We build camera drones for crews who film indoors and close to people. We need a small guarded camera quadcopter of the 3-inch class, sold ready to fly except for the battery and the action camera, which the pilot adds.

1. Volume: 300 a year.
2. Size: at most 250 mm wide, 200 mm long and 65 mm high, without battery and action camera.
3. Mass: at most 250 g in the same state.
4. Propellers: the 76 mm five-blade type that our customers stock, with a 1.5 mm shaft bore and two M2 screws 5 mm apart.
5. Contact: a wall or door frame must meet a guard before it meets a blade. The guards must survive a 10 g bump with the craft fully loaded.
6. Action camera: up to 160 g, on the usual three-finger mount with an M5 thumb screw (11 mm stem). It tilts from level to 30° up and must hold at 5 g.
7. Battery: 14.8 V four-cell pack, 1100 to 1300 mAh, up to 160 g, with an XT60 plug pushed home at 40 N. It is held by a 15 mm strap that pulls up with 20 N on each side.
8. Flight: at least 4 minutes of hover fully loaded, thrust of at least twice the loaded weight, and steady enough attitude for filming.
9. Video kit: a transmitter of 32.5 x 30.5 x 14.5 mm with screws on a 25.5 mm square, and a 20 mm wide flight camera with M2 side threads. The pilot sets the flight camera by hand from level to 25° up.
10. Safety: used dry; no bare battery terminal within reach.
11. Service: a broken guard is changed in the field without soldering.

Our shop routes, mills and turns, cuts and bends sheet, prints in several plastics and assembles electronics. Suppliers offer moulding, casting, laminates, finishing and standard drone components.

The designer's answer:

**What the loaded craft weighs and pulls**

With 272 g of craft, 160 g of battery and 160 g of camera, the flying weight is 0.592 kg × 9.81 = 5.8 N. A 10 g bump is then about 58 N on a guard. The model's load case is still 55 N, 5% less, and must be raised to the full bump. The action camera at 5 g pulls with 0.16 × 9.81 × 5 = 8 N, at a centre of mass I take as 37 mm above its bolt.

**Four rings inside 250 x 200 mm**

A 76 mm propeller with 1.5 mm tip clearance needs a 79 mm bore. With a 4.5 mm wall the ring is 88 mm across. Motors 92 mm apart fore and aft leave 4 mm between rings and make the craft 180 mm long.

Sideways I set the motors 132 mm apart. A square of 132 mm would be 220 mm long, over the limit. A square of 92 mm would leave 4 mm between the left and right rings and no room for a body. At 132 mm the rings stay 22 mm from the centreline, clear of a 34.5 mm body. The corner ears of the guards bring the width to 225 mm.

**A body as high as its electronics**

Two plates with posts between them carry everything. The control board floats on the bottom plate and its screws end 9 mm above that plate. The 14.5 mm video unit hangs from the top plate. Together they need 23.5 mm, so the posts are 25 mm long; 20 mm would clash.

The board is turned 45°, so each edge faces one motor and the leads run along the arms.

The battery lies on top. Below, it would need legs longer than the pack is thick, and the height limit has only 8 mm to spare. The action camera stands over the front posts, ahead of the battery.

**Plates: stiffness before insulation**

The bottom plate is 3 mm carbon fibre laminate and the top plate 2 mm. Both are routed with a 2.5 mm cutter, so the bay tips have a 1.6 mm radius. Phenolic laminate would be 6 g lighter, would not conduct and would not screen the antennas, but it is only about a sixth as stiff.

In phenolic, an 8 x 3 mm arm, 55 mm long, at about 7 GPa gives 3 × 7000 × 18 / 55³ = 2.3 N/mm. With 22 g of motor and propeller at its end it would swing at about 50 Hz, where the flight controller must work. Carbon at about 42 GPa makes that 13.6 N/mm and 50 × √6 = 122 Hz, and the 3 mm braces between motors and body add to it.

Carbon conducts, so a sleeve covers each motor's leads while they lie on the arm, and the board stays 2.7 mm above the plate. Both antennas stand behind the body, where the plates screen them least.

**Rings drawn too low**

Each side has one printed PLA guard with two rings, 5 mm high. It is screwed to three 15 mm posts and held by two eyes on the body posts. The ring stands 6 mm outside the blade tip, so a wall meets it first.

The blades rise above it, by 1.3 mm at the tip and 5.4 mm at their highest point. A duct covering them would be over 10 mm high and nearly double the 24 g of the pair. I drew low rings to save that mass, but it is no reason to leave blades open near people. At 600 guards a year, printing avoids a large mould.

**Drive: hover torque against the motor**

I buy 2004-size outrunners of 3000 rpm per volt, with the propeller directly on the bell and no gearing. They give 3.2 mN m per amp: 0.025 N m rated at 8 A and 0.048 N m at the 15 A limit. Peak thrust is estimated at 4 N a rotor.

The action camera, 46 mm ahead of the middle, moves the loaded centre of mass forward by about (160 × 46 − 160 × 5) / 592 = 11 mm. Each front rotor then hovers at 1.8 N and about 0.020 N m, inside the rating. Its thrust reserve is 4 / 1.8 = 2.2.

Two 2 x 5 x 2.5 mm ball bearings carry each shaft, and a clip under the lower one takes the thrust.

**Holding two cameras**

The flight camera sits between two PETG cheeks that grip the front posts. One screw a side is the pivot; a second runs in a curved slot whose ends stop the tilt at 0° and 25°.

The action camera bolts into a three-finger clevis. Two 20 mm aluminium cross posts are pressed into it, and two PETG brackets squeeze it. The camera's moment is 8 × 53.5 = 428 N mm at the top plate. Over four screws in pairs 20 mm apart, that is 11 N each.

Tightening the camera's bolt closes the clevis fingers by about 0.5 mm, across the layers of a filament print. The clevis is therefore PA12 printed from powder. The estimate is still 39 MPa against 42 MPa. That is too close for a camera that could fall on someone: the gaps between the fingers must be narrower, so that they bend less, and their size worked out against real camera mounts.

**Battery, current and wiring**

The strap passes under two PETG bars with 19 mm clear between their feet. The video unit's four screw heads stand 1.3 mm above the lid, and a 1.5 mm strap lies over two of them, 2.8 mm in all. The pack therefore rests on two 3 mm silicone pads, one in front of the strap and one behind it. The XT60 socket is screwed under a leaning panel in the printed tail. A screwed floor closes the tail below the terminals.

Two 14 AWG leads run to the board, with a 680 µF capacitor across them. The body is open at the sides, so their joints must not stay bare. Once they are soldered, the epoxy that holds the capacitor is poured on over all four joints, 1.2 mm thick on both faces of the board; the capacitor's lead ends stand out only 0.6 mm. Four motors at 15 A draw at most 60 A, which would empty 1300 mAh in 1.3 × 3600 / 60 = 78 s, so it is a burst rating. The board has no heat sink and must not run under load in still air. There is no fuse: loss of radio stops the motors, and pulling the plug isolates the pack.

The video unit's three leads end in plugs and are looped so that the lid lifts 35 mm.

**Building it, and changing a guard**

The posts go on first, with thread-locking adhesive that cures before any print is fitted. Motors, board, tail, flight camera and guards follow, then the lid with its mount and video unit, and last the propellers. The upper screws have a dry nylon patch, so they release before the lower ones.

To change a guard, take off the action camera and battery, which cover the lid, undo four lid screws, lift the lid, pull two bushings and undo three guard screws. On the left, the video antenna overhangs the ring and is drawn out of its holder first.

**Check against the brief**

- Volume, 300 a year: met; no piece needs a mould of its own.
- Size: met, 225 x 180 x 57 mm.
- Mass: missed, about 272 g against 250 g. Safer guards will add to that, and I see no cheap way back to 250 g: what mass can the buyer accept?
- Propellers: met; the bell has the 1.5 mm shaft and the two M2 threads.
- Guard meets obstacles first: met for walls and door jambs, by 6 mm. Missed for a lintel: its level edge can pass just over the ring and meet the blades, which stand up to 5.4 mm higher. A finger or curtain can also reach them from above, and a raised hand from below. The rings must rise past 5 + 5.4 = 10.4 mm and carry grilles above and below that keep fingers out, the upper one coming off to change a propeller. That adds over 20 g and costs some thrust, so hover time and thrust reserve have to be worked out again. The video antenna hangs too low over the left rear ring for this and must move.
- 10 g bump: not shown. The ring's stress, and whether it closes its 1.5 mm tip gap, have to be worked out at the full load with the heavier guards, then tested; if either fails, the ring needs a thicker wall or a tougher plastic. PLA is brittle, and a real crash will break a guard.
- Action camera: the mount and 11 mm stem fit, with 12 mm clear. The 30° tilt is to be tested. A safe hold at 5 g is missed: at 39 of 42 MPa the clevis has only 8% in hand until its gaps are narrowed. The bolt's grip must be worked out too: it has to keep the tilt against 8 × 37 = 296 N mm.
- Battery: strap fit met. Its 20 N gives at most 20 × 20 / 4 = 100 N mm in a bar, or 32 MPa, against about 45 MPa for PETG; creep under a strap left tight is to be tested. The pads stand only 3 − 2.8 = 0.2 mm above heads and strap: their squeeze under 40 N has to be worked out, and they must be thicker if it closes that gap. The 40 N plug push is to be tested.
- Hover time: to be tested. The 11 A estimated for a hover at 5.4 N grows to about 12.3 A at 5.8 N, and 80% of 1100 mAh then lasts 4.3 minutes. Another 20 g of guards makes it 12.3 × (612 / 592)^1.5 = 12.9 A and 4.1 minutes, before the grilles' loss of thrust, so the smallest pack may fall short of 4. The craft must then lose mass, or the buyer be asked for a larger minimum pack.
- Thrust: 2.2 times by estimate at the front rotors; to be tested, with the board's temperature in flight.
- Steady attitude: to be tested in flight; the carbon arms swing at about 122 Hz, well above the 50 Hz at which phenolic ones would miss this.
- Video kit and 0 to 25° tilt: met; the lid is drilled on the 25.5 mm square, and the cheeks stand 20 mm apart with M2 screws.
- Terminals out of reach: met at the socket, by sleeves and the tail floor, and at the board, by the epoxy over the joints of the battery leads and the capacitor.
- Guard change without soldering: met; with a grille under the blades, the guard's two propellers come off first.

I have yet to put the covered guards, moved antenna, narrower clevis gaps and full bump load into the model that follows. Each of them holds up its release for flight.

design.py (build123d, millimetres) builds the pieces and their assembly, and ends with product, the parts list, where each made piece names the folder of its shop programs. Part 1 of 2:

FILE: design.py
"""A guarded 3-inch camera quadcopter. x is to the right, y toward the nose, z up."""

from math import acos, atan2, cos, degrees, hypot, radians, sin, sqrt, tan

from build123d import *


# ---- Layout
MOTOR_X, MOTOR_Y = 66, 46
CORNER_X = 106
ARM_ANGLE = degrees(atan2(MOTOR_Y, MOTOR_X))
CORNER_Y = CORNER_X * MOTOR_Y / MOTOR_X
POST_X, POST_Y = 13.75, MOTOR_Y
STACK_PITCH, STACK_TURN = 25.5, 45  # whoop board pattern
M3_CLEAR, M25_CLEAR, M2_CLEAR, M16_CLEAR = 3.2, 2.7, 2.2, 1.8
QUARTERS = [(1, 1), (-1, 1), (-1, -1), (1, -1)]
SIDES = (1, -1)

# ---- Standoffs
STANDOFF_D, STANDOFF_CHAMFER = 5, 0.3
BODY_POST, CROSS_POST, GUARD_POST = 25, 20, 15
STANDOFF_THREAD, STANDOFF_TAP_DEPTH, STANDOFF_CORE = 3, 7, 2.5
PUSH_BORE, PRESS_BORE = 5.3, 4.95  # in a print: pushed over a pair of standoffs, and drilled for one that is pressed in
GRIP_BORE, GRIP_SLIT, LEAD_IN = 4.9, 0.8, 0.3  # a slit sleeve springs over its standoff by hand and grips it

# ---- Plates
BOTTOM_T, TOP_T, PLATE_CHAMFER = 3, 2, 0.4
BODY_HALF, BODY_END, BODY_CORNER = 17.25, 49.5, 3.5
ARM_W, OUTRIGGER_W, BRACE_W = 8, 6, 3
MOTOR_PAD_D, POST_PAD_D, PLATE_FILLET = 21, 9, 2.5
MOTOR_PCD, MOTOR_RELIEF_D = 12, 6  # 4 x M2 on 12, the seat of 14 to 20 mm stators
BAY_TIP_R, BAY_R, HUB_HALF = 1.6, 3, 22
HUB_WINDOW, NOSE_WINDOW, NOSE_WINDOW_Y = 16, (20, 14), 33  # lightening windows
EAR_X, EAR_FRONT, EAR_REAR = 21.5, 7.5, -17.5
EAR_TIP, EAR_RUN, NOTCH_Y = 25.8, 6, 46.3
NOSE_HALF, NOSE_END = 16.2, 61.5  # the top plate runs on under the whole action mount
CENTRE_WINDOW, WINDOW_R = 10, 1.5
ROW_Y, ROW_H, ROW_SIDE_X, ROW_SIDE_W = 24.75, 6.2, 10.5, 5
SLANT_AT, SLANT_L, SLANT_W = 16, 10.4, 4.2
W_CUT = [(0, -40.2, 0.8), (4.9, -43.8, 1.5), (12.7, -33.4, 1.6), (9.9, -31.3, 1.6), (4.4, -38.6, 0.8), (0, -35.2, 1.5)]

# ---- Heights
BOTTOM_Z = 3  # it stands on the heads of the lower cap screws
DECK_Z = BOTTOM_Z + BOTTOM_T
GUARD_SEAT = 1  # the posts stand in sockets of the guards
SLEEVE_H = GUARD_POST - GUARD_SEAT
GUARD_Z = DECK_Z + SLEEVE_H
TOP_Z = DECK_Z + BODY_POST
ROOF_Z = TOP_Z + TOP_T

# ---- Guards and bushings
GUARD_H, GUARD_BORE_R, GUARD_R, GUARD_CHAMFER = 5, 39.5, 44, 0.4
INLET_W, INLET_H = 1.5, 3.5
WAIST_R, BRIDGE_W, WAIST_TIP, WAIST_TIP_R, WAIST_CORNER_R = 25, 3, 8.7, 2.8, 1.2
GUARD_EAR_R, GUARD_EAR_SPREAD, GUARD_EAR_BLEND = 6.5, 42, 25
TAB_W, TAB_FILLET, EYE_R, EYE_BORE = 8.5, 2.5, 5.25, 7
SINK_D, SEAT_D = 6.2, 5.3  # for DIN 7991 M3 and for a post
BUSH_D, SLEEVE_D, BUSH_PLAY = 6.5, 8.6, 0.2  # an eye lies between a sleeve and the bushing's head, both of this size

# ---- Strap bars
BAR_W, BAR_H, BAR_T, BAR_R, BAR_OVERHANG = 3, 6, 2.5, 4.5, 2.75
FOOT_D, FOOT_H, FOOT_TAPER = 6, 1.8, 3
BAR_PILOT, BAR_PILOT_DEPTH, BAR_SCREW_L = 1.7, 4.5, 6
BAR_PITCH = EAR_FRONT - EAR_REAR
BATTERY_PAD, BATTERY_PAD_HOLE = (30, 8, 3), 4.4  # higher than a video screw's head with the strap over it

# ---- Action camera mount, from the roof at the front posts
LOBE_Y, LOBE_Z, LOBE_R = 10, 9, 6.5
BRACKET_T, BRACKET_CHAMFER, BRACKET_FOOT, BRACKET_BOSS_D, BRACKET_WELL_D = 6, 1, 4, 9, 6
HEAD_ROOM_D, BRACKET_SEAT = 6.4, 3.2
CLEVIS_W = CROSS_POST + 0.4  # wider than its posts are long, so that the brackets squeeze it
BRACKET_SCREW_X = (CLEVIS_W + BRACKET_T) / 2
SADDLE_R, SADDLE_Z = 5.75, 7.5
FINGER_R, FINGER_Z, FINGER_T, FINGER_GAP, FINGER_BOLT = 7.5, 16.5, 3, 3.25, 5.3  # GoPro three-finger mount, M5
SLOT_R, SLOT_HALF, SLOT_FLOOR = 8, 11.5, 10.5
NUT_FLATS, NUT_H, NUT_PLAY = 8, 2.5, 0.2  # ISO 4035 M5 in the thick finger
BOLT_SEAT_D = 12  # spot face for the 11 mm stem of a GoPro thumb screw, which passes between the lobes
PAYLOAD_RISE = 37  # an action camera's centre of mass above the bolt

# ---- Flight camera, 20 mm standard width
CAMERA_Y, CAMERA_Z, CAMERA_TILT, CAMERA_TILT_MAX = 63.5, 17.5, 15, 25
CAMERA_W, CAMERA_H, CAMERA_BACK, CAMERA_FRONT = 20, 19.5, 6, 7  # case
LENS_D, LENS_END, CAMERA_LOCK_R, CAMERA_TAP = 14, 16, 6, 4
CHEEK_T, CHEEK_NOSE, CHEEK_H = 2.5, 6, 15.5  # cheeks
WASHER = (5, 2.2, 0.3)  # ISO 7089 M2

# ---- Tail, from the deck between the rear posts
TAIL_HALF, TAIL_FRONT, TAIL_REAR, TAIL_H = 17, -1.5, -23.3, SLEEVE_H
TAIL_R, TAIL_FRONT_R, TAIL_CHAMFER, TAIL_WALL = 5, 2, 0.6, 2
PANEL_Y, PANEL_Z, PANEL_LEAN, PANEL_HALF, PANEL_REAR = -13.3, 12.2, 20, 14.5, -18
ROOM_HALF, ROOM_FRONT, DOOR_HALF, DOOR_H = 14, -5.5, 8, 9  # room for the socket and its leads
HOLDER_X, HOLDER_Y, HOLDER_Z, HOLDER_SWEEP, HOLDER_RISE = 7.4, -6, 21.5, 38.5, 27
HOLDER_L, HOLDER_D, HOLDER_BORE, HOLDER_FOOT = 8, 6.4, 3.4, 4.4  # the bore squeezes the stem's sheath by 0.1
HOLDER_MOUTH, HOLDER_FLARE, LIP_H, LIP_R = 2.3, 3.4, 3, 0.6  # only the bare coax passes the mouth; the stem is then drawn in lengthwise
FLOOR_HALF, FLOOR_FRONT, FLOOR_REAR, FLOOR_T, FLOOR_SKIN = 16, -4, -22, BOTTOM_T, 1.2  # the floor under the battery terminals
WELL, WELL_Y = (14, 11), -8.5  # its hollow for the solder cups
FLOOR_SCREW_X, FLOOR_SCREW_Y, FLOOR_BOSS_D, FLOOR_SINK = 12, -19, 5, (4.4, 1.4)

# ---- XT60E1-M panel socket
XT_L, XT_W, XT_BEVEL, XT_WALL, XT_PROUD, XT_H, XT_DEPTH = 16, 8.2, 2.6, 0.7, 0.8, 9.5, 7.5
XT_SCREWS, XT_FLANGE_L, XT_FLANGE_T = 21, 27, 3
XT_PIN_PITCH, XT_PIN_D, XT_PIN_BORE, XT_CUP = 7.2, 3.5, 1.8, 4
SUPPLY_LEAD_D, SHRINK_T, SHRINK_L = 3.4, 0.4, 4  # 14 AWG silicone leads and the sleeves on their solder cups
CUP_Z = XT_PROUD - XT_H - SUPPLY_LEAD_D / 2 - SHRINK_T - 0.1

# ---- Antennas and receiver
STEM_D, STEM_IN, CAP_AT, CAP_D, CAP_L, CAP_SOCKET = 3.5, 21, 12.3, 16, 19, 5
KEY_W, KEY_SIDE, KEY_END, KEY_ANGLE, CAP_DISH_D, CAP_RELIEF = 2, 5.5, 3, 145, 6.5, 0.5
TEE_Y, TEE_Z, TEE_L, TEE_D, TEE_END_D, TEE_NECK = -25.9, 5.5, 14, 5.6, 3, (8.5, 4)
TEE_GRIP = 0.2  # the rubbery neck is squeezed in the tail's wall
TEE_SEAM, TEE_PIN_D = 0.2, 0.7
DIPOLE_SPAN, DIPOLE_D, DIPOLE_ROOT = 55, 1.5, 3
RECEIVER, RECEIVER_AT = (18, 11, 3.2), (-2, -34.5)

# ---- Video unit
VIDEO, VIDEO_R, VIDEO_TAP = (32.5, 30.5, 14.5), 3, 4
VIDEO_PLUG_X, VIDEO_PLUG_Z = 5, 2.5
COAX_Z, CAMERA_PORT, ANTENNA_PORT_D, ANTENNA_GRIP = 9.5, (7, 1.6), 2.4, 0.01  # sockets for the camera in its front end and the antenna in its rear end

# ---- Control board: flight controller and four speed controllers in one
BOARD_SIZE, BOARD_R, BOARD_T, BOARD_HOLE = 40, 8, 1.6, 3
GROMMET_D, GROMMET_LIP = 4.5, 1.1  # as fitted: the lock nut goes half a turn past touching
STACK_SCREW_L, M2_FLATS, M2_NUT_H, LOCK_NUT_H = 12, 4, 1.6, 2.8  # the screw ends two pitches beyond the lock nut
BOARD_Z = DECK_Z + M2_NUT_H + GROMMET_LIP
BOARD_TOP = BOARD_Z + BOARD_T
PHASE_X, PHASE_Y, PHASE_HOLE = (0.3, 4.2, 8.1), -18.2, 1.3
BOARD_EDGES = {"front right": (90, -1), "front left": (180, 1), "rear left": (270, -1), "rear right": (0, 1)}  # turn, end of the edge that has the motor pads
SUPPLY_X, SUPPLY_PITCH, SUPPLY_Y, SUPPLY_HOLE = -6.5, 5, -16.2, 2.4
SOCKET_X, SOCKET_DEPTH, SOCKET_H, SOCKET_INSET = 6.7, 4.25, 2.9, 0.7  # JST SH, 1 mm pitch
PLUG_L, PLUG_IN, PLUG_H, PLUG_GRIP, WIRE_D = 5, 3, 1.9, 0.04, 0.8
CAPACITOR_D, CAPACITOR_L, CAPACITOR_GAP, CAPACITOR_LEAD = 10, 12.5, 2.3, 0.6
CAPACITOR_Y, CAPACITOR_HOLE, VENT_D, VENT_T = -18.8, 0.8, 7.6, 0.3
CAPACITOR_Z = DECK_Z + 1.5 + CAPACITOR_D / 2  # it floats with the board, clear of the plate
STAKE_W, STAKE_LAP, STAKE_T = 7, 1.8, 0.8
SEAL_R, SEAL_T = 2.2, 1.2  # the stake runs on over the battery joints, on both faces of the board

# ---- Motor, 2004 outrunner with 12 teeth and 14 magnets
MOTOR_D, MOTOR_H, BASE_D, BASE_T = 24.5, 14, 23, 2.6
TEETH, STATOR_D, STATOR_H, STATOR_Z, STATOR_BORE = 12, 20, 4, 5, 7
YOKE_D, TOOTH_W, SHOE_T, SLOT_OPENING, END_TURN = 9.6, 1.5, 0.8, 1.2, 1.1
MAGNETS, MAGNET, AIR_GAP = 14, (1.1, 4, 4.6), 0.2
RING_Z, RING_H, BELL_T, BELL_TOP, BELL_BOSS_D, BELL_VENTS = 3.6, 6.8, 2, 13, 9, 6
BEARING, BEARING_SPLIT, BEARING_Z = (2, 5, 2.5), 3.2, (1.5, 7.5)  # MR52ZZ
SHIM_T, CLIP_T, CLIP_GROOVE = 0.2, 0.4, 1.5  # DIN 6799 1.5
LEAD_D, LEAD_PITCH, LEAD_Z, LEAD_SLEEVE = 1.5, 1.6, 1.05, (BASE_D / 2, 34)  # sleeved while they lie on the carbon arm

# ---- Propeller, 76 mm with five blades, T-mount: 1.5 shaft and 2 x M2 on 5
BLADES, HUB_D, HUB_H, PROP_SHAFT, PROP_SCREWS = 5, 13, 7, 1.5, 5
# radius, angle and height of points on a blade's edges; the leading edge has a knee at its highest point
LEADING_EDGE = [(5.5, 46, 6.2), (11, 48, 8.5), (16, 50, 10), (19, 49, 10.4), (22, 42.5, 9.8), (26, 34.5, 9), (32, 24.5, 7.8), (38, 16, 6.3)]
TRAILING_EDGE = [(5.5, 0, 2), (15, 3, 2.7), (26, 3, 3), (38, 0, 3)]
BLADE_ROOT_T, BLADE_TIP_T, BLADE_SECTIONS = 1.3, 0.7, 15
BLADE_CAMBER = 0.04
ADAPTER_W, ADAPTER_L, ADAPTER_LOBE, ADAPTER_SEAM = 4.8, 7.6, 2.2, 0.25
ROTORS = {"front right": (1, 1, 31), "front left": (-1, 1, 352), "rear left": (-1, -1, 149), "rear right": (1, -1, 166)}  # side, end, angle at rest

UP = (Align.CENTER, Align.CENTER, Align.MIN)
DOWN = (Align.CENTER, Align.CENTER, Align.MAX)


# ---- Helpers
def polar(r, angle):
    return Vector(r * cos(radians(angle)), r * sin(radians(angle)))


def turned(x, y, angle):
    """The point x, y turned about the origin."""
    v = Vector(x, y).rotate(Axis.Z, angle)
    return v.X, v.Y


def rounded(corners):
    """A face through corners (x, y, radius)."""
    with BuildSketch() as shape:
        with BuildLine():
            Polyline([c[:2] for c in corners], close=True)
        make_face()
        for x, y, r in corners:
            if r:
                fillet(shape.vertices().sort_by_distance((x, y, 0))[0], r)
    return shape.sketch


def mirrored(half):
    """Both halves of an outline that is symmetric about x = 0."""
    return half + [(-x, y, r) for x, y, r in reversed(half) if x]


def kinks(sketch):
    """The sharp corners of a sketch."""
    ends = [(e @ t, e % t) for e in sketch.edges() for t in (0, 1)]
    ways = lambda v: [way for at, way in ends if (at - Vector(v)).length < 1e-4]
    return [v for v in sketch.vertices() if len(w := ways(v)) == 2 and abs(w[0].dot(w[1])) < 0.9999]


def ring(outer, bore, height, z=0):
    with BuildPart() as part:
        with BuildSketch(Plane.XY.offset(z)):
            Circle(outer / 2)
            Circle(bore / 2, mode=Mode.SUBTRACT)
        extrude(amount=height)
    return part.part


def grip_bore(height):
    """What is cut from a sleeve that grips a standoff: the bore with its lead-ins, and a slit toward -x."""
    r = GRIP_BORE / 2
    section = rounded([(0, 0, 0), (r + LEAD_IN, 0, 0), (r, LEAD_IN, 0), (r, height - LEAD_IN, 0), (r + LEAD_IN, height, 0), (0, height, 0)])
    with BuildPart() as part:
        revolve(Plane.XZ * section, Axis.Z)
        Box(SLEEVE_D, GRIP_SLIT, height, align=(Align.MAX, Align.CENTER, Align.MIN))
    return part.part


BODY_POSTS = [(sx * POST_X, sy * POST_Y) for sx, sy in QUARTERS]
GUARD_POSTS = [(sx * CORNER_X, sy * CORNER_Y) for sx, sy in QUARTERS] + [(s * MOTOR_X, 0) for s in SIDES]
STACK_SQUARE = [(sx * STACK_PITCH / 2, sy * STACK_PITCH / 2) for sx, sy in QUARTERS]
STACK_HOLES = [turned(x, y, STACK_TURN) for x, y in STACK_SQUARE]
BAR_HOLES = [(s * EAR_X, y) for s in SIDES for y in (EAR_FRONT, EAR_REAR)]
BRACKET_HOLES = [(sx * BRACKET_SCREW_X, POST_Y + sy * LOBE_Y) for sx, sy in QUARTERS]
FLOOR_HOLES = [(s * FLOOR_SCREW_X, FLOOR_SCREW_Y) for s in SIDES]
MOTOR_SEATS = [Pos(sx * MOTOR_X, sy * MOTOR_Y) * Rot(0, 0, degrees(atan2(-sy * MOTOR_Y, -sx * MOTOR_X))) for sx, sy, _ in ROTORS.values()]  # x points inward
MOTOR_SQUARE = [turned(MOTOR_PCD / 2, 0, 45 + 90 * k) for k in range(4)]
MOTOR_HOLES = [tuple((seat * Pos(*p)).position)[:2] for seat in MOTOR_SEATS for p in MOTOR_SQUARE]
PHASE_PADS = {name: [turned(end * x, PHASE_Y, turn) for x in PHASE_X] for name, (turn, end) in BOARD_EDGES.items()}
SUPPLY_PADS = [(SUPPLY_X + s * SUPPLY_PITCH / 2, SUPPLY_Y) for s in SIDES]  # plus, minus
CAPACITOR_PADS = [(x, CAPACITOR_Y) for x, _ in SUPPLY_PADS]
PANEL = Pos(0, PANEL_Y, PANEL_Z) * Rot(PANEL_LEAN, 0, 0)


def holder_plane(side):
    """The middle of an antenna holder on the tail: z runs out along the antenna, x is level."""
    flat = polar(cos(radians(HOLDER_RISE)), -HOLDER_SWEEP)
    way = Vector(side * flat.X, flat.Y, sin(radians(HOLDER_RISE)))
    return Plane((side * HOLDER_X, HOLDER_Y, HOLDER_Z), x_dir=Vector(0, 0, 1).cross(way), z_dir=way)


# ---- Routed plates
def bottom_outline():
    """Four arms with outriggers, tied by a frame of braces; the bays between them are open."""
    slope, edge = tan(radians(ARM_ANGLE)), ARM_W / 2 / cos(radians(ARM_ANGLE))
    brace_x, brace_y = MOTOR_X - BRACE_W / 2, MOTOR_Y - BRACE_W / 2
    end_bay = [(BODY_HALF, brace_y, BAY_R), (BODY_HALF, BODY_HALF * slope + edge, BAY_R), ((brace_y - edge) / slope, brace_y, BAY_TIP_R)]
    side_bay = [(x, s * (x * slope - edge), BAY_R) for x, s in ((HUB_HALF, 1), (HUB_HALF, -1), (brace_x, -1), (brace_x, 1))]
    bays = [rounded([(sx * x, sy * y, r) for x, y, r in end_bay]) for sx, sy in QUARTERS] + [rounded([(s * x, y, r) for x, y, r in side_bay]) for s in SIDES]
    with BuildSketch() as plate:
        Rectangle(2 * MOTOR_X + BRACE_W, 2 * MOTOR_Y + BRACE_W)
        with Locations(BODY_POSTS):
            Circle(BODY_CORNER)
        with Locations(MOTOR_SEATS):
            Circle(MOTOR_PAD_D / 2)
        for s in SIDES:
            Rectangle(2 * hypot(CORNER_X, CORNER_Y), OUTRIGGER_W, rotation=s * ARM_ANGLE)
        add(bays, mode=Mode.SUBTRACT)
        with Locations(GUARD_POSTS):
            Circle(POST_PAD_D / 2)
        fillet(kinks(plate), PLATE_FILLET)
    return plate.sketch


def bottom_windows():
    with BuildSketch() as windows:
        RectangleRounded(HUB_WINDOW, HUB_WINDOW, BAY_R, rotation=STACK_TURN)
        with Locations((0, NOSE_WINDOW_Y)):
            RectangleRounded(*NOSE_WINDOW, BAY_R)
    return windows.sketch


BOTTOM_HOLES = {M2_CLEAR: MOTOR_HOLES + STACK_HOLES, M3_CLEAR: BODY_POSTS + GUARD_POSTS, MOTOR_RELIEF_D: [(sx * MOTOR_X, sy * MOTOR_Y) for sx, sy in QUARTERS]}


def top_outline():
    rear = [(7.5, -NOTCH_Y, 4), (11, -BODY_END, 4), (BODY_HALF, -BODY_END, BODY_CORNER)]
    nose = [(BODY_HALF, POST_Y + 1, 6), (NOSE_HALF, BODY_END + 1, 6), (NOSE_HALF, NOSE_END, 2)]
    flank = [(BODY_HALF, -29, 6), (EAR_TIP, EAR_REAR, BODY_CORNER), (EAR_X, EAR_REAR + EAR_RUN, 4), (EAR_X, EAR_FRONT - EAR_RUN, 4),
             (EAR_TIP, EAR_FRONT, BODY_CORNER), (EAR_X, EAR_FRONT + EAR_RUN, 6), (BODY_HALF, 27, 6)]
    return rounded(mirrored(rear + flank + nose))


def top_windows():
    w_cut = rounded(mirrored(W_CUT))
    with BuildSketch() as windows:
        RectangleRounded(CENTRE_WINDOW, CENTRE_WINDOW, WINDOW_R)
        with PolarLocations(SLANT_AT, 4, start_angle=45):
            SlotOverall(SLANT_L, SLANT_W)
        with GridLocations(0, 2 * ROW_Y, 1, 2):
            RectangleRounded(CENTRE_WINDOW, ROW_H, WINDOW_R)
        with GridLocations(2 * ROW_SIDE_X, 2 * ROW_Y, 2, 2):
            RectangleRounded(ROW_SIDE_W, ROW_H, WINDOW_R)
        add(w_cut)
    return windows.sketch


TOP_HOLES = {M16_CLEAR: STACK_HOLES, M2_CLEAR: BAR_HOLES + BRACKET_HOLES, M3_CLEAR: BODY_POSTS}


def plate(outline, windows, holes, thickness):
    with BuildPart() as part:
        extrude(outline, thickness, dir=(0, 0, 1))
        extrude(windows, thickness, both=True, mode=Mode.SUBTRACT)
        chamfer(part.edges().group_by(Axis.Z)[-1], PLATE_CHAMFER)
        for d, places in holes.items():
            with Locations(places):
                Hole(d / 2)
    return part.part


def make_bottom_plate():
    return plate(bottom_outline(), bottom_windows(), BOTTOM_HOLES, BOTTOM_T)


def make_top_plate():
    return plate(top_outline(), top_windows(), TOP_HOLES, TOP_T)


# ---- Turned standoffs, drilled through and tapped M3 from both ends
def standoff(length):
    with BuildPart() as part:
        Cylinder(STANDOFF_D / 2, length, align=UP)
        chamfer(part.edges().filter_by(GeomType.CIRCLE), STANDOFF_CHAMFER)
        Hole(STANDOFF_CORE / 2)
        Cylinder(STANDOFF_THREAD / 2, STANDOFF_TAP_DEPTH, align=UP, mode=Mode.SUBTRACT)
        with Locations((0, 0, length)):
            Cylinder(STANDOFF_THREAD / 2, STANDOFF_TAP_DEPTH, align=DOWN, mode=Mode.SUBTRACT)
    return part.part


def make_body_post():
    return standoff(BODY_POST)


def make_cross_post():
    return standoff(CROSS_POST)


def make_guard_post():
    return standoff(GUARD_POST)


# ---- Printed pieces
def make_guard():
    """The right guard about its waist post; turned half round it is the left one."""
    waist_x = sqrt((GUARD_R + WAIST_R) ** 2 - MOTOR_Y ** 2)
    touch = Vector(waist_x, 0) + Vector(-waist_x, MOTOR_Y).normalized() * WAIST_R
    corner, eye_x = Vector(CORNER_X - MOTOR_X, CORNER_Y), POST_X - MOTOR_X
    flanks = [corner + polar(GUARD_EAR_R, ARM_ANGLE + s * GUARD_EAR_SPREAD) for s in SIDES]
    roots = [p + polar(GUARD_R * 0.6, ARM_ANGLE + s * (GUARD_EAR_SPREAD + 90)) for p, s in zip(flanks, SIDES)]
    with BuildSketch() as windows:
        Rectangle(2 * touch.X, 2 * touch.Y)
        with GridLocations(0, 2 * MOTOR_Y, 1, 2):
            Circle(GUARD_R, mode=Mode.SUBTRACT)
        with GridLocations(2 * waist_x, 0, 2, 1):
            Circle(WAIST_R + BRIDGE_W, mode=Mode.SUBTRACT)
        Rectangle(2 * WAIST_TIP, MOTOR_Y, mode=Mode.SUBTRACT)
        fillet(windows.vertices().filter_by(lambda v: abs(v.X) > 2 * WAIST_TIP), WAIST_CORNER_R)
        fillet(kinks(windows), WAIST_TIP_R)
    with BuildSketch() as outline:
        with BuildLine():
            ThreePointArc(touch, (0, MOTOR_Y + GUARD_R), (-touch.X, touch.Y))
            mirror(about=Plane.XZ)
            for s in SIDES:
                ThreePointArc((s * touch.X, touch.Y), (s * (waist_x - WAIST_R), 0), (s * touch.X, -touch.Y))
        make_face()
        for s in SIDES:
            flip = lambda p: (p.X, s * p.Y)
            with BuildLine():
                ThreePointArc(flip(flanks[0]), flip(corner + polar(GUARD_EAR_R, ARM_ANGLE)), flip(flanks[1]))
                Polyline(flip(flanks[1]), flip(roots[1]), flip(roots[0]), flip(flanks[0]))
            make_face()
        fillet(kinks(outline), GUARD_EAR_BLEND)
        with Locations([(eye_x, s * POST_Y) for s in SIDES]):
            Rectangle(-eye_x - GUARD_BORE_R, TAB_W, align=(Align.MIN, Align.CENTER))
            Circle(EYE_R)
        fillet(kinks(outline), TAB_FILLET)
        add(windows.sketch, mode=Mode.SUBTRACT)
    with BuildPart() as part:
        extrude(outline.sketch, GUARD_H, dir=(0, 0, 1))
        chamfer(part.edges().group_by(Axis.Z)[-1], GUARD_CHAMFER)
        for s in SIDES:
            with BuildSketch(Plane.XZ.offset(s * MOTOR_Y)):
                with BuildLine():
                    bore = Polyline((GUARD_BORE_R + INLET_W, GUARD_H), (0, GUARD_H), (0, 0), (GUARD_BORE_R, 0), (GUARD_BORE_R, GUARD_H - INLET_H))
                    TangentArc(bore @ 1, bore @ 0, tangent=(0, 1))
                make_face()
            revolve(axis=Axis((0, -s * MOTOR_Y, 0), (0, 0, 1)), mode=Mode.SUBTRACT)
        with Locations([(eye_x, s * POST_Y) for s in SIDES]):
            Hole(EYE_BORE / 2)
        with Locations((corner.X, corner.Y), (corner.X, -corner.Y), (0, 0)):
            Cylinder(SEAT_D / 2, GUARD_SEAT, align=UP, mode=Mode.SUBTRACT)
            Cone(SEAT_D / 2 + LEAD_IN, SEAT_D / 2, LEAD_IN, align=UP, mode=Mode.SUBTRACT)
            with Locations((0, 0, GUARD_H)):
                CounterSinkHole(M3_CLEAR / 2, SINK_D / 2, counter_sink_angle=90)
    return part.part


def make_bushing():
    """It lines a guard's eye and grips the post. Pushed home, its head holds eye and sleeve down, and leaves the top plate to seat on the post."""
    height = TOP_Z - GUARD_Z - BUSH_PLAY
    bore = grip_bore(height)
    with BuildPart() as part:
        with Locations((0, 0, GUARD_H)):
            Cylinder(BUSH_D / 2, GUARD_H - LEAD_IN, align=DOWN)
            Cylinder(SLEEVE_D / 2, height - GUARD_H, align=UP)
        chamfer(part.edges().group_by(Axis.Z)[0] + part.edges().group_by(Axis.Z)[-1], LEAD_IN)
        add(bore, mode=Mode.SUBTRACT)
    return part.part


def xt60_outline(grow=0):
    x, y = XT_L / 2 + grow, XT_W / 2 + grow
    return rounded([(x, -y, 0.4), (x, y, 0.4), (XT_BEVEL - x, y, 1), (-x, y - XT_BEVEL, 1), (-x, XT_BEVEL - y, 1), (XT_BEVEL - x, -y, 1)])


def make_tail():
    face_z = lambda y: PANEL_Z + (y - PANEL_Y) * tan(radians(PANEL_LEAN))
    under = TAIL_WALL / cos(radians(PANEL_LEAN))
    back = TAIL_REAR + TAIL_WALL
    block = rounded(mirrored([(TAIL_HALF, TAIL_REAR, TAIL_R), (TAIL_HALF, TAIL_FRONT, TAIL_FRONT_R)]))
    recess = rounded([(PANEL_REAR, face_z(PANEL_REAR), 0), (TAIL_FRONT, face_z(TAIL_FRONT), 0), (PANEL_REAR, face_z(TAIL_FRONT), 0)])
    room = rounded([(back, 0, 0), (ROOM_FRONT, 0, 0), (ROOM_FRONT, TAIL_H - TAIL_WALL, 0), (PANEL_Y + (TAIL_H - TAIL_WALL + under - PANEL_Z) / tan(radians(PANEL_LEAN)), TAIL_H - TAIL_WALL, 0),
                    (PANEL_REAR, face_z(PANEL_REAR) - under, 0), (back, face_z(PANEL_REAR) - under, 0)])
    opening, plug_way = xt60_outline(0.2), xt60_outline(0.3)
    tip, drop = polar(HOLDER_L / 2, HOLDER_RISE), TAIL_H - HOLDER_Z
    chin = tip + polar(HOLDER_D / 2 + 0.1, HOLDER_RISE - 90)
    keel = rounded([(-tip.X, -tip.Y, 0), (-tip.X, drop, 0), (tip.X - 1, drop, 0), (chin.X, chin.Y, 0), (tip.X, tip.Y, 0)])
    throat = sqrt(HOLDER_BORE ** 2 - HOLDER_MOUTH ** 2) / 2
    lips = rounded(mirrored([(HOLDER_D / 2, 0, 0), (HOLDER_D / 2, LIP_H, LIP_R), (HOLDER_FLARE / 2, LIP_H, LIP_R), (HOLDER_MOUTH / 2, throat + 0.4, 0), (HOLDER_MOUTH / 2, throat - 0.4, 0)]))
    with BuildPart() as part:
        extrude(block, TAIL_H, dir=(0, 0, 1))
        chamfer(part.edges().group_by(Axis.Z)[-1] + part.edges().group_by(Axis.Z)[0], TAIL_CHAMFER)
        with GridLocations(2 * POST_X, 0, 2, 1):
            Cylinder(SLEEVE_D / 2, SLEEVE_H, align=UP)
            Hole(PUSH_BORE / 2)
            Cone(PUSH_BORE / 2 + LEAD_IN, PUSH_BORE / 2, LEAD_IN, align=UP, mode=Mode.SUBTRACT)
        extrude(Plane.YZ * recess, PANEL_HALF, both=True, mode=Mode.SUBTRACT)
        extrude(Plane.YZ * room, ROOM_HALF, both=True, mode=Mode.SUBTRACT)
        with Locations(FLOOR_HOLES):
            Cylinder(FLOOR_BOSS_D / 2, face_z(PANEL_REAR) - under / 2, align=UP)
            Cylinder(BAR_PILOT / 2, BAR_SCREW_L - 0.5, align=UP, mode=Mode.SUBTRACT)
        with Locations((0, ROOM_FRONT, 0)):
            Box(2 * DOOR_HALF, -2 * ROOM_FRONT, DOOR_H, align=UP, mode=Mode.SUBTRACT)
        extrude(PANEL * opening, TAIL_WALL + 1, both=True, mode=Mode.SUBTRACT)
        with BuildSketch(Plane(PANEL)):
            with GridLocations(XT_SCREWS, 0, 2, 1):
                Circle(M25_CLEAR / 2)
        extrude(amount=-TAIL_WALL - 1, mode=Mode.SUBTRACT)
        with BuildSketch(Plane.XZ.offset(-TAIL_REAR)):
            with Locations((0, TEE_Z)):
                SlotOverall(*(size - TEE_GRIP for size in TEE_NECK))
        extrude(amount=-TAIL_WALL, mode=Mode.SUBTRACT)
        for s in SIDES:
            holder = holder_plane(s)
            upright = Plane(holder.origin, x_dir=(holder.z_dir.X, holder.z_dir.Y, 0), z_dir=holder.x_dir * -1)
            extrude(upright * keel, HOLDER_FOOT / 2, both=True)
            with BuildSketch(holder):
                Circle(HOLDER_D / 2)
                split(bisect_by=Plane.XZ)
                add(lips)
            extrude(amount=HOLDER_L / 2, both=True)
            with BuildSketch(holder):
                Circle(HOLDER_BORE / 2)
                Rectangle(HOLDER_MOUTH, HOLDER_D, align=(Align.CENTER, Align.MIN))
            extrude(amount=HOLDER_L, both=True, mode=Mode.SUBTRACT)
        extrude(PANEL * plug_way, HOLDER_Z, dir=Plane(PANEL).z_dir, mode=Mode.SUBTRACT)  # the battery plug passes the holders
    return part.part


def make_tail_floor():
    """It shuts the socket's room from below, flush with the bottom plate, so that nothing reaches the battery terminals"""
    outline = rounded(mirrored([(FLOOR_HALF, FLOOR_REAR, TAIL_R - 1), (FLOOR_HALF, FLOOR_FRONT, 1), (DOOR_HALF, FLOOR_FRONT, 0), (DOOR_HALF, TAIL_FRONT - LEAD_IN, 0)]))
    with BuildPart() as part:
        extrude(outline, FLOOR_T, dir=(0, 0, -1))
        chamfer(part.edges().group_by(Axis.Z)[0], LEAD_IN)
        with BuildSketch():
            with Locations((0, WELL_Y)):
                RectangleRounded(*WELL, 2)
        extrude(amount=FLOOR_SKIN - FLOOR_T, mode=Mode.SUBTRACT)
        with Locations([Pos(x, y, -FLOOR_T) * Rot(180, 0, 0) for x, y in FLOOR_HOLES]):
            CounterBoreHole(M2_CLEAR / 2, FLOOR_SINK[0] / 2, FLOOR_SINK[1])
    return part.part


def make_right_cheek():
    """A sleeve that grips the front post, with a wall that grips the flight camera; the curved slot ends its tilt."""
    pivot = Vector(CAMERA_Y - POST_Y, CAMERA_Z - DECK_Z)
    play = degrees((M2_CLEAR - 2) / 2 / CAMERA_LOCK_R)
    nose, step = pivot.X + CHEEK_NOSE, EYE_R + 1
    wall = rounded([(0, 0, 0), (nose, 0, 1), (nose, CHEEK_H, 4), (step + CHEEK_H - SLEEVE_H, CHEEK_H, 1), (step, SLEEVE_H, 0), (0, SLEEVE_H, 0)])
    side, bore = Plane.YZ.offset(CAMERA_W / 2 - POST_X), grip_bore(SLEEVE_H)
    with BuildPart() as part:
        extrude(side * wall, CHEEK_T, dir=(1, 0, 0))
        Cylinder(SLEEVE_D / 2, SLEEVE_H, align=UP)
        add(bore, rotation=(0, 0, 90), mode=Mode.SUBTRACT)
        with BuildSketch(side):
            with Locations(pivot):
                Circle(M2_CLEAR / 2)
            with BuildLine(mode=Mode.PRIVATE):
                path = CenterArc(pivot, CAMERA_LOCK_R, -90 + play, CAMERA_TILT_MAX - 2 * play)
            SlotArc(path, M2_CLEAR)
        extrude(amount=CHEEK_T, mode=Mode.SUBTRACT)
    return part.part


def make_left_cheek():
    right = make_right_cheek()
    with BuildPart() as part:
        add(right)
        mirror(about=Plane.YZ, mode=Mode.REPLACE)
    return part.part


def make_bracket():
    """One side of the action camera mount. Each lobe is screwed to the top plate from below; the ring between them clears the front post's screw."""
    inner = CLEVIS_W / 2 - POST_X
    with BuildPart() as part:
        with BuildSketch(Plane.YZ.offset(inner)) as side:
            with GridLocations(2 * LOBE_Y, 0, 2, 1):
                Rectangle(2 * LOBE_R, LOBE_Z, align=(Align.CENTER, Align.MIN))
                with Locations((0, LOBE_Z)):
                    Circle(LOBE_R)
            fillet(side.vertices().group_by(Axis.Y)[0].filter_by(lambda v: abs(v.X) > LOBE_Y), 1.5)
        extrude(amount=BRACKET_T)
        chamfer(part.edges().group_by(Axis.X)[-1].filter_by(lambda e: e.center().Z > 0.01), BRACKET_CHAMFER)
        with BuildSketch():
            Circle(BRACKET_BOSS_D / 2)
            split(bisect_by=Plane.YZ)
            Rectangle(-inner, BRACKET_BOSS_D, align=(Align.MAX, Align.CENTER))
        extrude(amount=BRACKET_FOOT)
        Hole(BRACKET_WELL_D / 2)
        with Locations([(BRACKET_SCREW_X - POST_X, s * LOBE_Y) for s in SIDES]):
            Cylinder(BAR_PILOT / 2, BAR_PILOT_DEPTH, align=UP, mode=Mode.SUBTRACT)
        with Locations(Plane.YZ.offset(inner + BRACKET_T)):
            with Locations([(s * LOBE_Y, LOBE_Z) for s in SIDES]):
                CounterBoreHole(M3_CLEAR / 2, HEAD_ROOM_D / 2, BRACKET_T - BRACKET_SEAT)
    return part.part


def make_clevis():
    """Three fingers on a saddle, into which the two cross posts are pressed."""
    half, outer = CLEVIS_W / 2, FINGER_T / 2 + FINGER_GAP + FINGER_T
    ledge, top = half - outer, SADDLE_Z + SADDLE_R
    root = rounded([(-half, top, 0), (-outer, top, 0), (-outer, top + ledge, 0)])  # a slope braces the thin outer finger
    low = Vector(SLOT_HALF, top - 0.5 - FINGER_Z)  # where a finger's flank runs into the saddle, from the bolt
    high = polar(FINGER_R, degrees(atan2(low.Y, low.X) + acos(FINGER_R / low.length)))
    with BuildPart() as part:
        with BuildSketch(Plane.YZ):
            with Locations((0, SADDLE_Z)):
                SlotCenterToCenter(2 * LOBE_Y, 2 * SADDLE_R)
        extrude(amount=half, both=True)
        with BuildSketch(Plane.YZ.offset(-outer).shift_origin((-outer, 0, FINGER_Z))) as finger:
            with BuildLine():
                Polyline(high, low, (-low.X, low.Y), (-high.X, high.Y))
                ThreePointArc(high, (0, FINGER_R), (-high.X, high.Y))
            make_face()
        extrude(amount=outer + half, dir=(1, 0, 0))
        add(extrude(finger.sketch, ledge, dir=(-1, 0, 0), mode=Mode.PRIVATE) & extrude(Plane.XZ * root, LOBE_Y, both=True, mode=Mode.PRIVATE))
        for s in SIDES:
            with BuildSketch(Plane.YZ.offset(s * (FINGER_T + FINGER_GAP) / 2)):
                with Locations((0, FINGER_Z)):
                    Circle(SLOT_R)
                with Locations((0, SLOT_FLOOR)):
                    Rectangle(2 * SLOT_HALF, 2 * FINGER_R, align=(Align.CENTER, Align.MIN))
            extrude(amount=FINGER_GAP / 2, both=True, mode=Mode.SUBTRACT)
        with BuildSketch(Plane.YZ):
            with Locations([(s * LOBE_Y, LOBE_Z) for s in SIDES]):
                Circle(PRESS_BORE / 2)
            with Locations((0, FINGER_Z)):
                Circle(FINGER_BOLT / 2)
        extrude(amount=half, both=True, mode=Mode.SUBTRACT)
        with BuildSketch(Plane.YZ.offset(half)):
            with Locations((0, FINGER_Z)):
                RegularPolygon((NUT_FLATS + NUT_PLAY) / 2, 6, major_radius=False, rotation=30)
        extrude(amount=-NUT_H, mode=Mode.SUBTRACT)
        with BuildSketch(Plane.YZ.offset(-outer)):
            with Locations((0, FINGER_Z)):
                Circle(BOLT_SEAT_D / 2)
        extrude(amount=-ledge, mode=Mode.SUBTRACT)
    return part.part


def make_strap_bar():
    """An arch on the top plate; the battery strap passes under it."""
    half, span = BAR_PITCH / 2 + BAR_OVERHANG, BAR_PITCH / 2 - FOOT_D / 2 + 0.5
    arch = rounded(mirrored([(0, BAR_H - BAR_T, 0), (span, BAR_H - BAR_T, 1), (span, 0, 0), (half, 0, 0), (half, BAR_H, BAR_R), (0, BAR_H, 0)]))
    with BuildPart() as part:
        extrude(Plane.YZ * arch, BAR_W / 2, both=True)
        with GridLocations(0, BAR_PITCH, 1, 2):
            Cylinder(FOOT_D / 2, FOOT_H, align=UP)
            with Locations((0, 0, FOOT_H)):
                Cone(FOOT_D / 2, BAR_W / 2 - 0.2, FOOT_TAPER, align=UP)
            Cylinder(BAR_PILOT / 2, BAR_PILOT_DEPTH, align=UP, mode=Mode.SUBTRACT)  # screwed from below
    return part.part


def make_battery_pad():
    """It lifts the battery off the lid; a video screw's head stands in its hole."""
    with BuildPart() as part:
        with BuildSketch():
            RectangleRounded(*BATTERY_PAD[:2], 1)
            Circle(BATTERY_PAD_HOLE / 2, mode=Mode.SUBTRACT)
        extrude(amount=BATTERY_PAD[2])
    return part.part


# ---- Electronics
def make_control_board():
    with BuildPart() as part:
        with BuildSketch():
            RectangleRounded(BOARD_SIZE, BOARD_SIZE, BOARD_R)
        extrude(amount=BOARD_T)
        for d, places in ((BOARD_HOLE, STACK_SQUARE), (SUPPLY_HOLE, SUPPLY_PADS), (CAPACITOR_HOLE, CAPACITOR_PADS), (PHASE_HOLE, sum(PHASE_PADS.values(), []))):
            with Locations(places):
                Hole(d / 2)
    return part.part


def make_grommet():
    with BuildPart() as part:
        Cylinder(GROMMET_D / 2, BOARD_T + 2 * GROMMET_LIP, align=UP)
        fillet(part.edges().filter_by(GeomType.CIRCLE), 0.4)
        with BuildSketch(Plane.XY.offset(GROMMET_LIP)):
            Circle(GROMMET_D)
            Circle(BOARD_HOLE / 2, mode=Mode.SUBTRACT)
        extrude(amount=BOARD_T, mode=Mode.SUBTRACT)
        Hole(1.05)
    return part.part


def make_capacitor():
    """It lies along -y; its leads reach forward and bend down through the board."""
    reach = CAPACITOR_GAP + BOARD_SIZE / 2 + CAPACITOR_Y
    with BuildPart() as part:
        with BuildSketch(Plane.XZ):
            Circle(CAPACITOR_D / 2)
        extrude(amount=CAPACITOR_L)
        fillet(part.edges().filter_by(GeomType.CIRCLE), 0.8)
        with Locations(Plane.XZ.offset(CAPACITOR_L)):
            Cylinder(VENT_D / 2, VENT_T, align=DOWN, mode=Mode.SUBTRACT)
            for angle in (45, -45):  # scored vent
                Box(VENT_D - 1, 0.3, 1.5 * VENT_T, rotation=(0, 0, angle), align=DOWN, mode=Mode.SUBTRACT)
        for s in SIDES:
            with BuildLine(Plane.YZ.offset(s * SUPPLY_PITCH / 2)) as lead:
                FilletPolyline((0, 0), (reach, 0), (reach, BOARD_Z - CAPACITOR_Z - CAPACITOR_LEAD), radius=2 * CAPACITOR_LEAD)
            with BuildSketch(Plane.XZ):
                with Locations((s * SUPPLY_PITCH / 2, 0)):
                    Circle(CAPACITOR_LEAD / 2)
            sweep(path=lead.line)
    return part.part


def make_capacitor_stake():
    """A bead of epoxy from the capacitor's base round the board's edge: it takes the can's weight off the leads, and seals their joints and the battery leads'."""
    edge, under, top = CAPACITOR_GAP, BOARD_Z - CAPACITOR_Z, BOARD_TOP - CAPACITOR_Z
    pads = CAPACITOR_GAP + BOARD_SIZE / 2 + SUPPLY_Y
    bead = rounded([(0, under + STAKE_T, 0), (edge / 2, under - STAKE_T, 1), (edge + STAKE_T, under - STAKE_T, 0.5), (edge + STAKE_T, under, 0), (edge, under, 0), (edge, top, 0),
                    (edge + STAKE_LAP, top, 0), (edge + STAKE_LAP, STAKE_T, 2), (0, STAKE_W / 2, 0)])
    capacitor = make_capacitor()
    with BuildPart() as part:
        extrude(Plane.YZ * bead, STAKE_W / 2, both=True)
        for face, way in ((under, -1), (top, 1)):
            with BuildSketch(Plane.XY.offset(face)):
                with Locations((0, pads)):
                    SlotCenterToCenter(SUPPLY_PITCH, 2 * SEAL_R)
                    Rectangle(SUPPLY_PITCH + 2 * SEAL_R, pads - edge, align=(Align.CENTER, Align.MAX))
            extrude(amount=way * SEAL_T)
        with Locations([(s * SUPPLY_PITCH / 2, pads, top) for s in SIDES]):  # the battery leads
            Cylinder(SUPPLY_LEAD_D / 2 + 0.1, 2 * SEAL_T, align=UP, mode=Mode.SUBTRACT)
        add(capacitor, mode=Mode.SUBTRACT)
    return part.part


def sh_socket(ways):
    """JST SH side entry socket: the mouth is at y = 0 and faces -y."""
    with BuildPart() as part:
        Box(ways + 2, SOCKET_DEPTH, SOCKET_H, align=(Align.CENTER, Align.MIN, Align.MIN))
        with Locations((0, 0, SOCKET_H / 2)):
            Box(ways + 1, 2 * PLUG_IN, PLUG_H, mode=Mode.SUBTRACT)
    return part.part


def sh_plug(ways):
    with BuildPart() as part:
        with Locations((0, PLUG_IN, SOCKET_H / 2)):
            Box(ways + 1 + PLUG_GRIP, PLUG_L, PLUG_H + PLUG_GRIP, align=(Align.CENTER, Align.MAX, Align.CENTER))
        with Locations((0, PLUG_IN - PLUG_L, SOCKET_H / 2)):
            Box(ways + 2, 1, PLUG_H + 0.6, align=(Align.CENTER, Align.MIN, Align.CENTER))
    return part.part


def make_video_socket():
    return sh_socket(6)


def make_video_plug():
    return sh_plug(6)


def make_receiver_socket():
    return sh_socket(4)


def make_receiver_plug():
    return sh_plug(4)


def make_camera_plug():
    """A flat micro-coax plug, about the mouth of its socket, which it enters along y."""
    with BuildPart() as part:
        Box(CAMERA_PORT[0] + PLUG_GRIP, PLUG_IN, CAMERA_PORT[1] + PLUG_GRIP, align=(Align.CENTER, Align.MIN, Align.CENTER))
        Box(CAMERA_PORT[0] + 1, PLUG_L - PLUG_IN, CAMERA_PORT[1] + 1.4, align=(Align.CENTER, Align.MAX, Align.CENTER))
    return part.part


def make_antenna_plug():
    """A straight MMCX plug, placed like the camera's."""
    with BuildPart() as part:
        for d, length in ((ANTENNA_PORT_D + ANTENNA_GRIP, -PLUG_IN), (ANTENNA_PORT_D + 1, PLUG_L - PLUG_IN)):
            with BuildSketch(Plane.XZ):
                Circle(d / 2)
            extrude(amount=length)
        chamfer(part.edges().sort_by(Axis.Y)[-1], LEAD_IN)
    return part.part


def make_receiver():
    with BuildPart() as part:
        Box(*RECEIVER, align=UP)
        fillet(part.edges().filter_by(Axis.X), 1)
    return part.part


def make_video_unit():
    with BuildPart() as part:
        with BuildSketch():
            RectangleRounded(*VIDEO[:2], VIDEO_R)
        extrude(amount=VIDEO[2])
        chamfer(part.edges().group_by(Axis.Z)[0] + part.edges().group_by(Axis.Z)[-1], 0.4)
        with Locations([(x, y, VIDEO[2]) for x, y in STACK_SQUARE]):
            Hole(0.8, VIDEO_TAP)
        with Locations((VIDEO_PLUG_X, VIDEO[1] / 2, VIDEO_PLUG_Z + SOCKET_H / 2)):
            Box(7, 2 * PLUG_IN, PLUG_H, mode=Mode.SUBTRACT)
        with Locations((VIDEO[0] / 2, 0, COAX_Z)):
            Box(2 * PLUG_IN, *CAMERA_PORT, mode=Mode.SUBTRACT)
        with Locations((-VIDEO[0] / 2, 0, COAX_Z)):
            Cylinder(ANTENNA_PORT_D / 2, 2 * PLUG_IN, rotation=(0, 90, 0), mode=Mode.SUBTRACT)
        with GridLocations(2.5, 0, 9, 1):
            Box(1.2, VIDEO[1] - 10, 1, align=UP, mode=Mode.SUBTRACT)  # cooling ribs
    return part.part


def make_flight_camera():
    """About its pivot, looking along y."""
    with BuildPart() as part:
        with BuildSketch(Plane.XZ.offset(CAMERA_BACK)):
            RectangleRounded(CAMERA_W, CAMERA_H, 2)
        extrude(amount=-CAMERA_BACK - CAMERA_FRONT)
        chamfer(part.edges().group_by(Axis.Y)[0] + part.edges().group_by(Axis.Y)[-1], 0.8)
        with BuildSketch(Plane.XZ):
            Circle(LENS_D / 2)
        extrude(amount=-LENS_END)
        fillet(part.edges().sort_by(Axis.Y)[-1], 1.5)
        with Locations(Plane.XZ.offset(-LENS_END)):
            Cylinder(LENS_D / 2 - 2, 0.6, align=UP, mode=Mode.SUBTRACT)
        for s in SIDES:
            with BuildSketch(Plane.YZ.offset(s * CAMERA_W / 2)):
                with Locations((0, 0), (0, -CAMERA_LOCK_R)):
                    Circle(1)
            extrude(amount=-s * CAMERA_TAP, mode=Mode.SUBTRACT)
    return part.part


def make_video_antenna():
    """The stem: stiff coax in a rubbery sheath."""
    with BuildPart() as part:
        with Locations((0, 0, -STEM_IN)):
            Cylinder(STEM_D / 2, STEM_IN + CAP_AT + CAP_SOCKET, align=UP)
        chamfer(part.edges().sort_by(Axis.Z)[0], 0.6)
    return part.part


def make_antenna_cap():
    with BuildPart() as part:
        Cylinder(CAP_D / 2, CAP_L, align=UP)
        fillet(part.edges().filter_by(GeomType.CIRCLE), 1.5)
        Cylinder(STEM_D / 2, CAP_SOCKET, align=UP, mode=Mode.SUBTRACT)
        rim = Plane(Rot(0, 0, KEY_ANGLE) * Pos(CAP_D / 2, 0, CAP_L))  # a key groove runs over the rim
        with BuildSketch(rim):
            SlotOverall(2 * KEY_END, KEY_W)
        extrude(amount=-CAP_RELIEF, mode=Mode.SUBTRACT)
        with BuildSketch(Plane(rim.origin, x_dir=(0, 0, 1), z_dir=rim.x_dir)):
            SlotOverall(2 * KEY_SIDE, KEY_W)
        extrude(amount=-CAP_RELIEF, mode=Mode.SUBTRACT)
        with Locations((0, 0, CAP_L)):
            Hole(CAP_DISH_D / 2, CAP_RELIEF)
    return part.part

def make_antenna_tee():
    with BuildPart() as part:
        with BuildSketch():
            with BuildLine():
                Polyline((-TEE_L / 2, TEE_END_D / 2), (-TEE_L / 2, 0), (TEE_L / 2, 0), (TEE_L / 2, TEE_END_D / 2))
                ThreePointArc((-TEE_L / 2, TEE_END_D / 2), (0, TEE_D / 2), (TEE_L / 2, TEE_END_D / 2))
            make_face()
        revolve(axis=Axis.X)
        with BuildSketch():  # the parting line of its moulding
            Rectangle(TEE_L, TEE_D, align=(Align.CENTER, Align.MAX))
            with BuildLine():
                ThreePointArc((-TEE_L / 2, TEE_SEAM - TEE_END_D / 2), (0, TEE_SEAM - TEE_D / 2), (TEE_L / 2, TEE_SEAM - TEE_END_D / 2))
                Polyline((TEE_L / 2, TEE_SEAM - TEE_END_D / 2), (TEE_L / 2, 0), (-TEE_L / 2, 0), (-TEE_L / 2, TEE_SEAM - TEE_END_D / 2))
            make_face(mode=Mode.SUBTRACT)
        extrude(amount=TEE_SEAM / 2, both=True, mode=Mode.SUBTRACT)
        split(bisect_by=Plane.XZ.offset(TEE_Y - TAIL_REAR))
        with BuildSketch(Plane.XZ):
            SlotOverall(*TEE_NECK)
        extrude(amount=TEE_Y - TAIL_REAR - TAIL_WALL)
        with Locations((0, 1, TEE_D / 2)):
            Cylinder(TEE_PIN_D / 2, 1, align=DOWN, mode=Mode.SUBTRACT)
        for s in SIDES:
            with BuildSketch(Plane.YZ.offset(s * TEE_L / 2)):
                Circle(DIPOLE_D / 2)
            extrude(amount=-s * DIPOLE_ROOT, mode=Mode.SUBTRACT)
    return part.part


def make_dipole_arm():
    with BuildPart() as part:
        with BuildSketch(Plane.YZ.offset(TEE_L / 2 - DIPOLE_ROOT)):
            Circle(DIPOLE_D / 2)
        extrude(amount=(DIPOLE_SPAN - TEE_L) / 2 + DIPOLE_ROOT)
    return part.part


def make_xt60_housing():
    """About the outer face of the panel that it is screwed under."""
    outside, inside = xt60_outline(), xt60_outline(-XT_WALL)
    with BuildPart() as part:
        extrude(Plane.XY.offset(XT_PROUD) * outside, XT_H, dir=(0, 0, -1))
        with BuildSketch(Plane.XY.offset(-TAIL_WALL)):
            SlotOverall(XT_FLANGE_L, XT_W - 1)
            with GridLocations(XT_SCREWS, 0, 2, 1):
                Circle(1.25, mode=Mode.SUBTRACT)
        extrude(amount=-XT_FLANGE_T)
        extrude(Plane.XY.offset(XT_PROUD) * inside, XT_DEPTH, dir=(0, 0, -1), mode=Mode.SUBTRACT)
        with GridLocations(XT_PIN_PITCH, 0, 2, 1):
            Hole(XT_PIN_D / 2)
    return part.part


def make_xt60_pin():
    with BuildPart() as part:
        Cylinder(XT_PIN_D / 2, XT_H - XT_PROUD + XT_CUP, align=DOWN)
        fillet(part.edges().sort_by(Axis.Z)[-1], 0.6)
        Cylinder(XT_PIN_BORE / 2, XT_DEPTH - 2, align=DOWN, mode=Mode.SUBTRACT)
        for angle in (0, 90):
            Box(XT_PIN_D + 1, 0.4, XT_DEPTH - 2.5, rotation=(0, 0, angle), align=DOWN, mode=Mode.SUBTRACT)
    return part.part


def make_shrink_sleeve():
    """As shrunk over a solder cup and the lead that leaves it along y."""
    with BuildPart() as part:
        for wall, mode in ((SHRINK_T, Mode.ADD), (0, Mode.SUBTRACT)):
            with BuildSketch(Plane.XY.offset(XT_PROUD - XT_H)):
                Circle(XT_PIN_D / 2 + wall)
            extrude(amount=-XT_CUP - wall, mode=mode)
            with BuildSketch(Plane.XZ):
                with Locations((0, CUP_Z)):
                    Circle(SUPPLY_LEAD_D / 2 + wall)
            extrude(amount=-SHRINK_L, mode=mode)
    return part.part


# ---- Motor, about the middle of its seat; the leads leave along x
def make_motor_base():
    bore, outer, width = BEARING
    with BuildPart() as part:
        with BuildSketch():
            Circle(BASE_D / 2 - 1.5)
            Circle(YOKE_D / 2, mode=Mode.SUBTRACT)
            for angle in (45, -45):
                Rectangle(BASE_D, 4, rotation=angle, mode=Mode.SUBTRACT)
        vents = extrude(amount=BASE_T, mode=Mode.PRIVATE)
        Cylinder(BASE_D / 2, BASE_T, align=UP)
        add(vents, mode=Mode.SUBTRACT)
        with Locations((BASE_D / 2, 0, 0)):
            Box(6, 3 * LEAD_PITCH + 0.2, LEAD_Z + 1, align=UP, mode=Mode.SUBTRACT)
        Cylinder(STATOR_BORE / 2 + 0.5, STATOR_Z, align=UP)
        Cylinder(STATOR_BORE / 2, BEARING_Z[1] + width, align=UP)
        Hole(outer / 2 - 0.4)
        Cylinder(outer / 2, BEARING_Z[0] + width, align=UP, mode=Mode.SUBTRACT)
        with Locations((0, 0, BEARING_Z[1])):
            Cylinder(outer / 2, width, align=UP, mode=Mode.SUBTRACT)
        with Locations(MOTOR_SQUARE):
            Hole(1)
    return part.part


def make_stator_core():
    with BuildPart() as part:
        with BuildSketch(Plane.XY.offset(STATOR_Z)):
            Circle(STATOR_D / 2)
            Circle(STATOR_D / 2 - SHOE_T, mode=Mode.SUBTRACT)
            with PolarLocations(STATOR_D / 2, TEETH, start_angle=180 / TEETH):
                Rectangle(4 * SHOE_T, SLOT_OPENING, mode=Mode.SUBTRACT)
            with PolarLocations(0, TEETH):
                Rectangle(STATOR_D / 2 - SHOE_T / 2, TOOTH_W, align=(Align.MIN, Align.CENTER))
            Circle(YOKE_D / 2)
            Circle(STATOR_BORE / 2, mode=Mode.SUBTRACT)
        extrude(amount=STATOR_H)
    return part.part


def make_winding():
    """A coil on each tooth, linked by the ring of cross-over wires underneath."""
    inner, outer = YOKE_D / 2 + 0.6, STATOR_D / 2 - SHOE_T - 0.4
    with BuildPart() as coil:
        for r in (inner, outer):
            with BuildSketch(Plane.YZ.offset(r)):
                with Locations((0, STATOR_Z + STATOR_H / 2)):
                    RectangleRounded(2 * r * tan(radians(180 / TEETH)) - 0.3, STATOR_H + 2 * END_TURN, END_TURN)
        loft()
        with Locations((0, 0, STATOR_Z)):
            Box(STATOR_D, TOOTH_W, STATOR_H, align=UP, mode=Mode.SUBTRACT)
    links = ring(2 * inner + 2, 2 * inner - 0.6, 0.8, STATOR_Z - END_TURN - 0.3)
    with BuildPart() as part:
        add(links)
        with PolarLocations(0, TEETH):
            add(coil.part)
    return part.part


def make_outer_race():
    return ring(BEARING[1], BEARING_SPLIT + 0.1, BEARING[2])


def make_inner_race():
    return ring(BEARING_SPLIT, BEARING[0], BEARING[2])


def make_shim():
    return ring(BEARING_SPLIT, BEARING[0], SHIM_T, BEARING_Z[0] - SHIM_T)


def make_shaft_clip():
    with BuildPart() as part:
        with BuildSketch(Plane.XY.offset(BEARING_Z[0] - SHIM_T)):
            Circle(2)
            Circle(CLIP_GROOVE / 2, mode=Mode.SUBTRACT)
            Rectangle(3, 1.25, align=(Align.MIN, Align.CENTER), mode=Mode.SUBTRACT)
        extrude(amount=-CLIP_T)
    return part.part


def make_motor_shaft():
    with BuildPart() as part:
        with Locations((0, 0, 0.3)):
            Cylinder(BEARING[0] / 2, MOTOR_H - 0.3, align=UP)
            Cylinder(PROP_SHAFT / 2, MOTOR_H + HUB_H - 1, align=UP)
        chamfer(part.edges().sort_by(Axis.Z)[-1], 0.3)
        with BuildSketch(Plane.XY.offset(BEARING_Z[0] - SHIM_T)):
            Circle(BEARING[0])
            Circle(CLIP_GROOVE / 2, mode=Mode.SUBTRACT)
        extrude(amount=-CLIP_T, mode=Mode.SUBTRACT)
    return part.part


def make_flux_ring():
    return ring(MOTOR_D, STATOR_D + 2 * (AIR_GAP + MAGNET[0]), RING_H, RING_Z)


def make_magnet():
    with BuildPart() as part:
        with BuildSketch(Plane.XY.offset(STATOR_Z + STATOR_H / 2)):
            Circle(STATOR_D / 2 + AIR_GAP + MAGNET[0])
            Circle(STATOR_D / 2 + AIR_GAP, mode=Mode.SUBTRACT)
            Rectangle(MOTOR_D, MAGNET[1], align=(Align.MIN, Align.CENTER), mode=Mode.INTERSECT)
        extrude(amount=MAGNET[2] / 2, both=True)
    return part.part


def make_motor_bell():
    r, rim, under, race = MOTOR_D / 2, RING_Z + RING_H, BELL_TOP - BELL_T, BEARING_Z[1] + BEARING[2]
    section = rounded([(BEARING[0] / 2, race, 0), (BEARING_SPLIT / 2, race, 0), (BEARING_SPLIT / 2, rim, 0), (BELL_BOSS_D / 2, rim, 0), (BELL_BOSS_D / 2, under + 0.5, 0), (r - 1.5, under + 0.5, 0),
                       (r - 1.5, rim, 0), (r, rim, 0), (r, BELL_TOP - 1, 0), (r - 1, BELL_TOP, 0), (BELL_BOSS_D / 2, BELL_TOP, 0), (BELL_BOSS_D / 2, MOTOR_H, 0), (BEARING[0] / 2, MOTOR_H, 0)])
    with BuildPart() as part:
        revolve(Plane.XZ * section, Axis.Z)
        with BuildSketch(Plane.XY.offset(under)) as vents:
            Circle(r - 1.7)
            Circle(BELL_BOSS_D / 2 + 0.6, mode=Mode.SUBTRACT)
            with PolarLocations(0, BELL_VENTS):
                Rectangle(r, 1.6, align=(Align.MIN, Align.CENTER), mode=Mode.SUBTRACT)
            fillet(vents.vertices(), 0.8)
        extrude(amount=BELL_T, mode=Mode.SUBTRACT)
        with GridLocations(PROP_SCREWS, 0, 2, 1):
            Hole(1)
    return part.part


def make_lead_sleeve():
    with BuildPart() as part:
        with BuildSketch(Plane.YZ.offset(LEAD_SLEEVE[0])):
            with Locations((0, LEAD_Z + 0.2)):
                RectangleRounded(3 * LEAD_PITCH + 2, 2 * LEAD_Z + 0.4, 1)
            with Locations((0, LEAD_Z)):
                RectangleRounded(3 * LEAD_PITCH + 0.4, LEAD_D + 0.2, 0.6, mode=Mode.SUBTRACT)
        extrude(amount=LEAD_SLEEVE[1] - LEAD_SLEEVE[0])
    return part.part
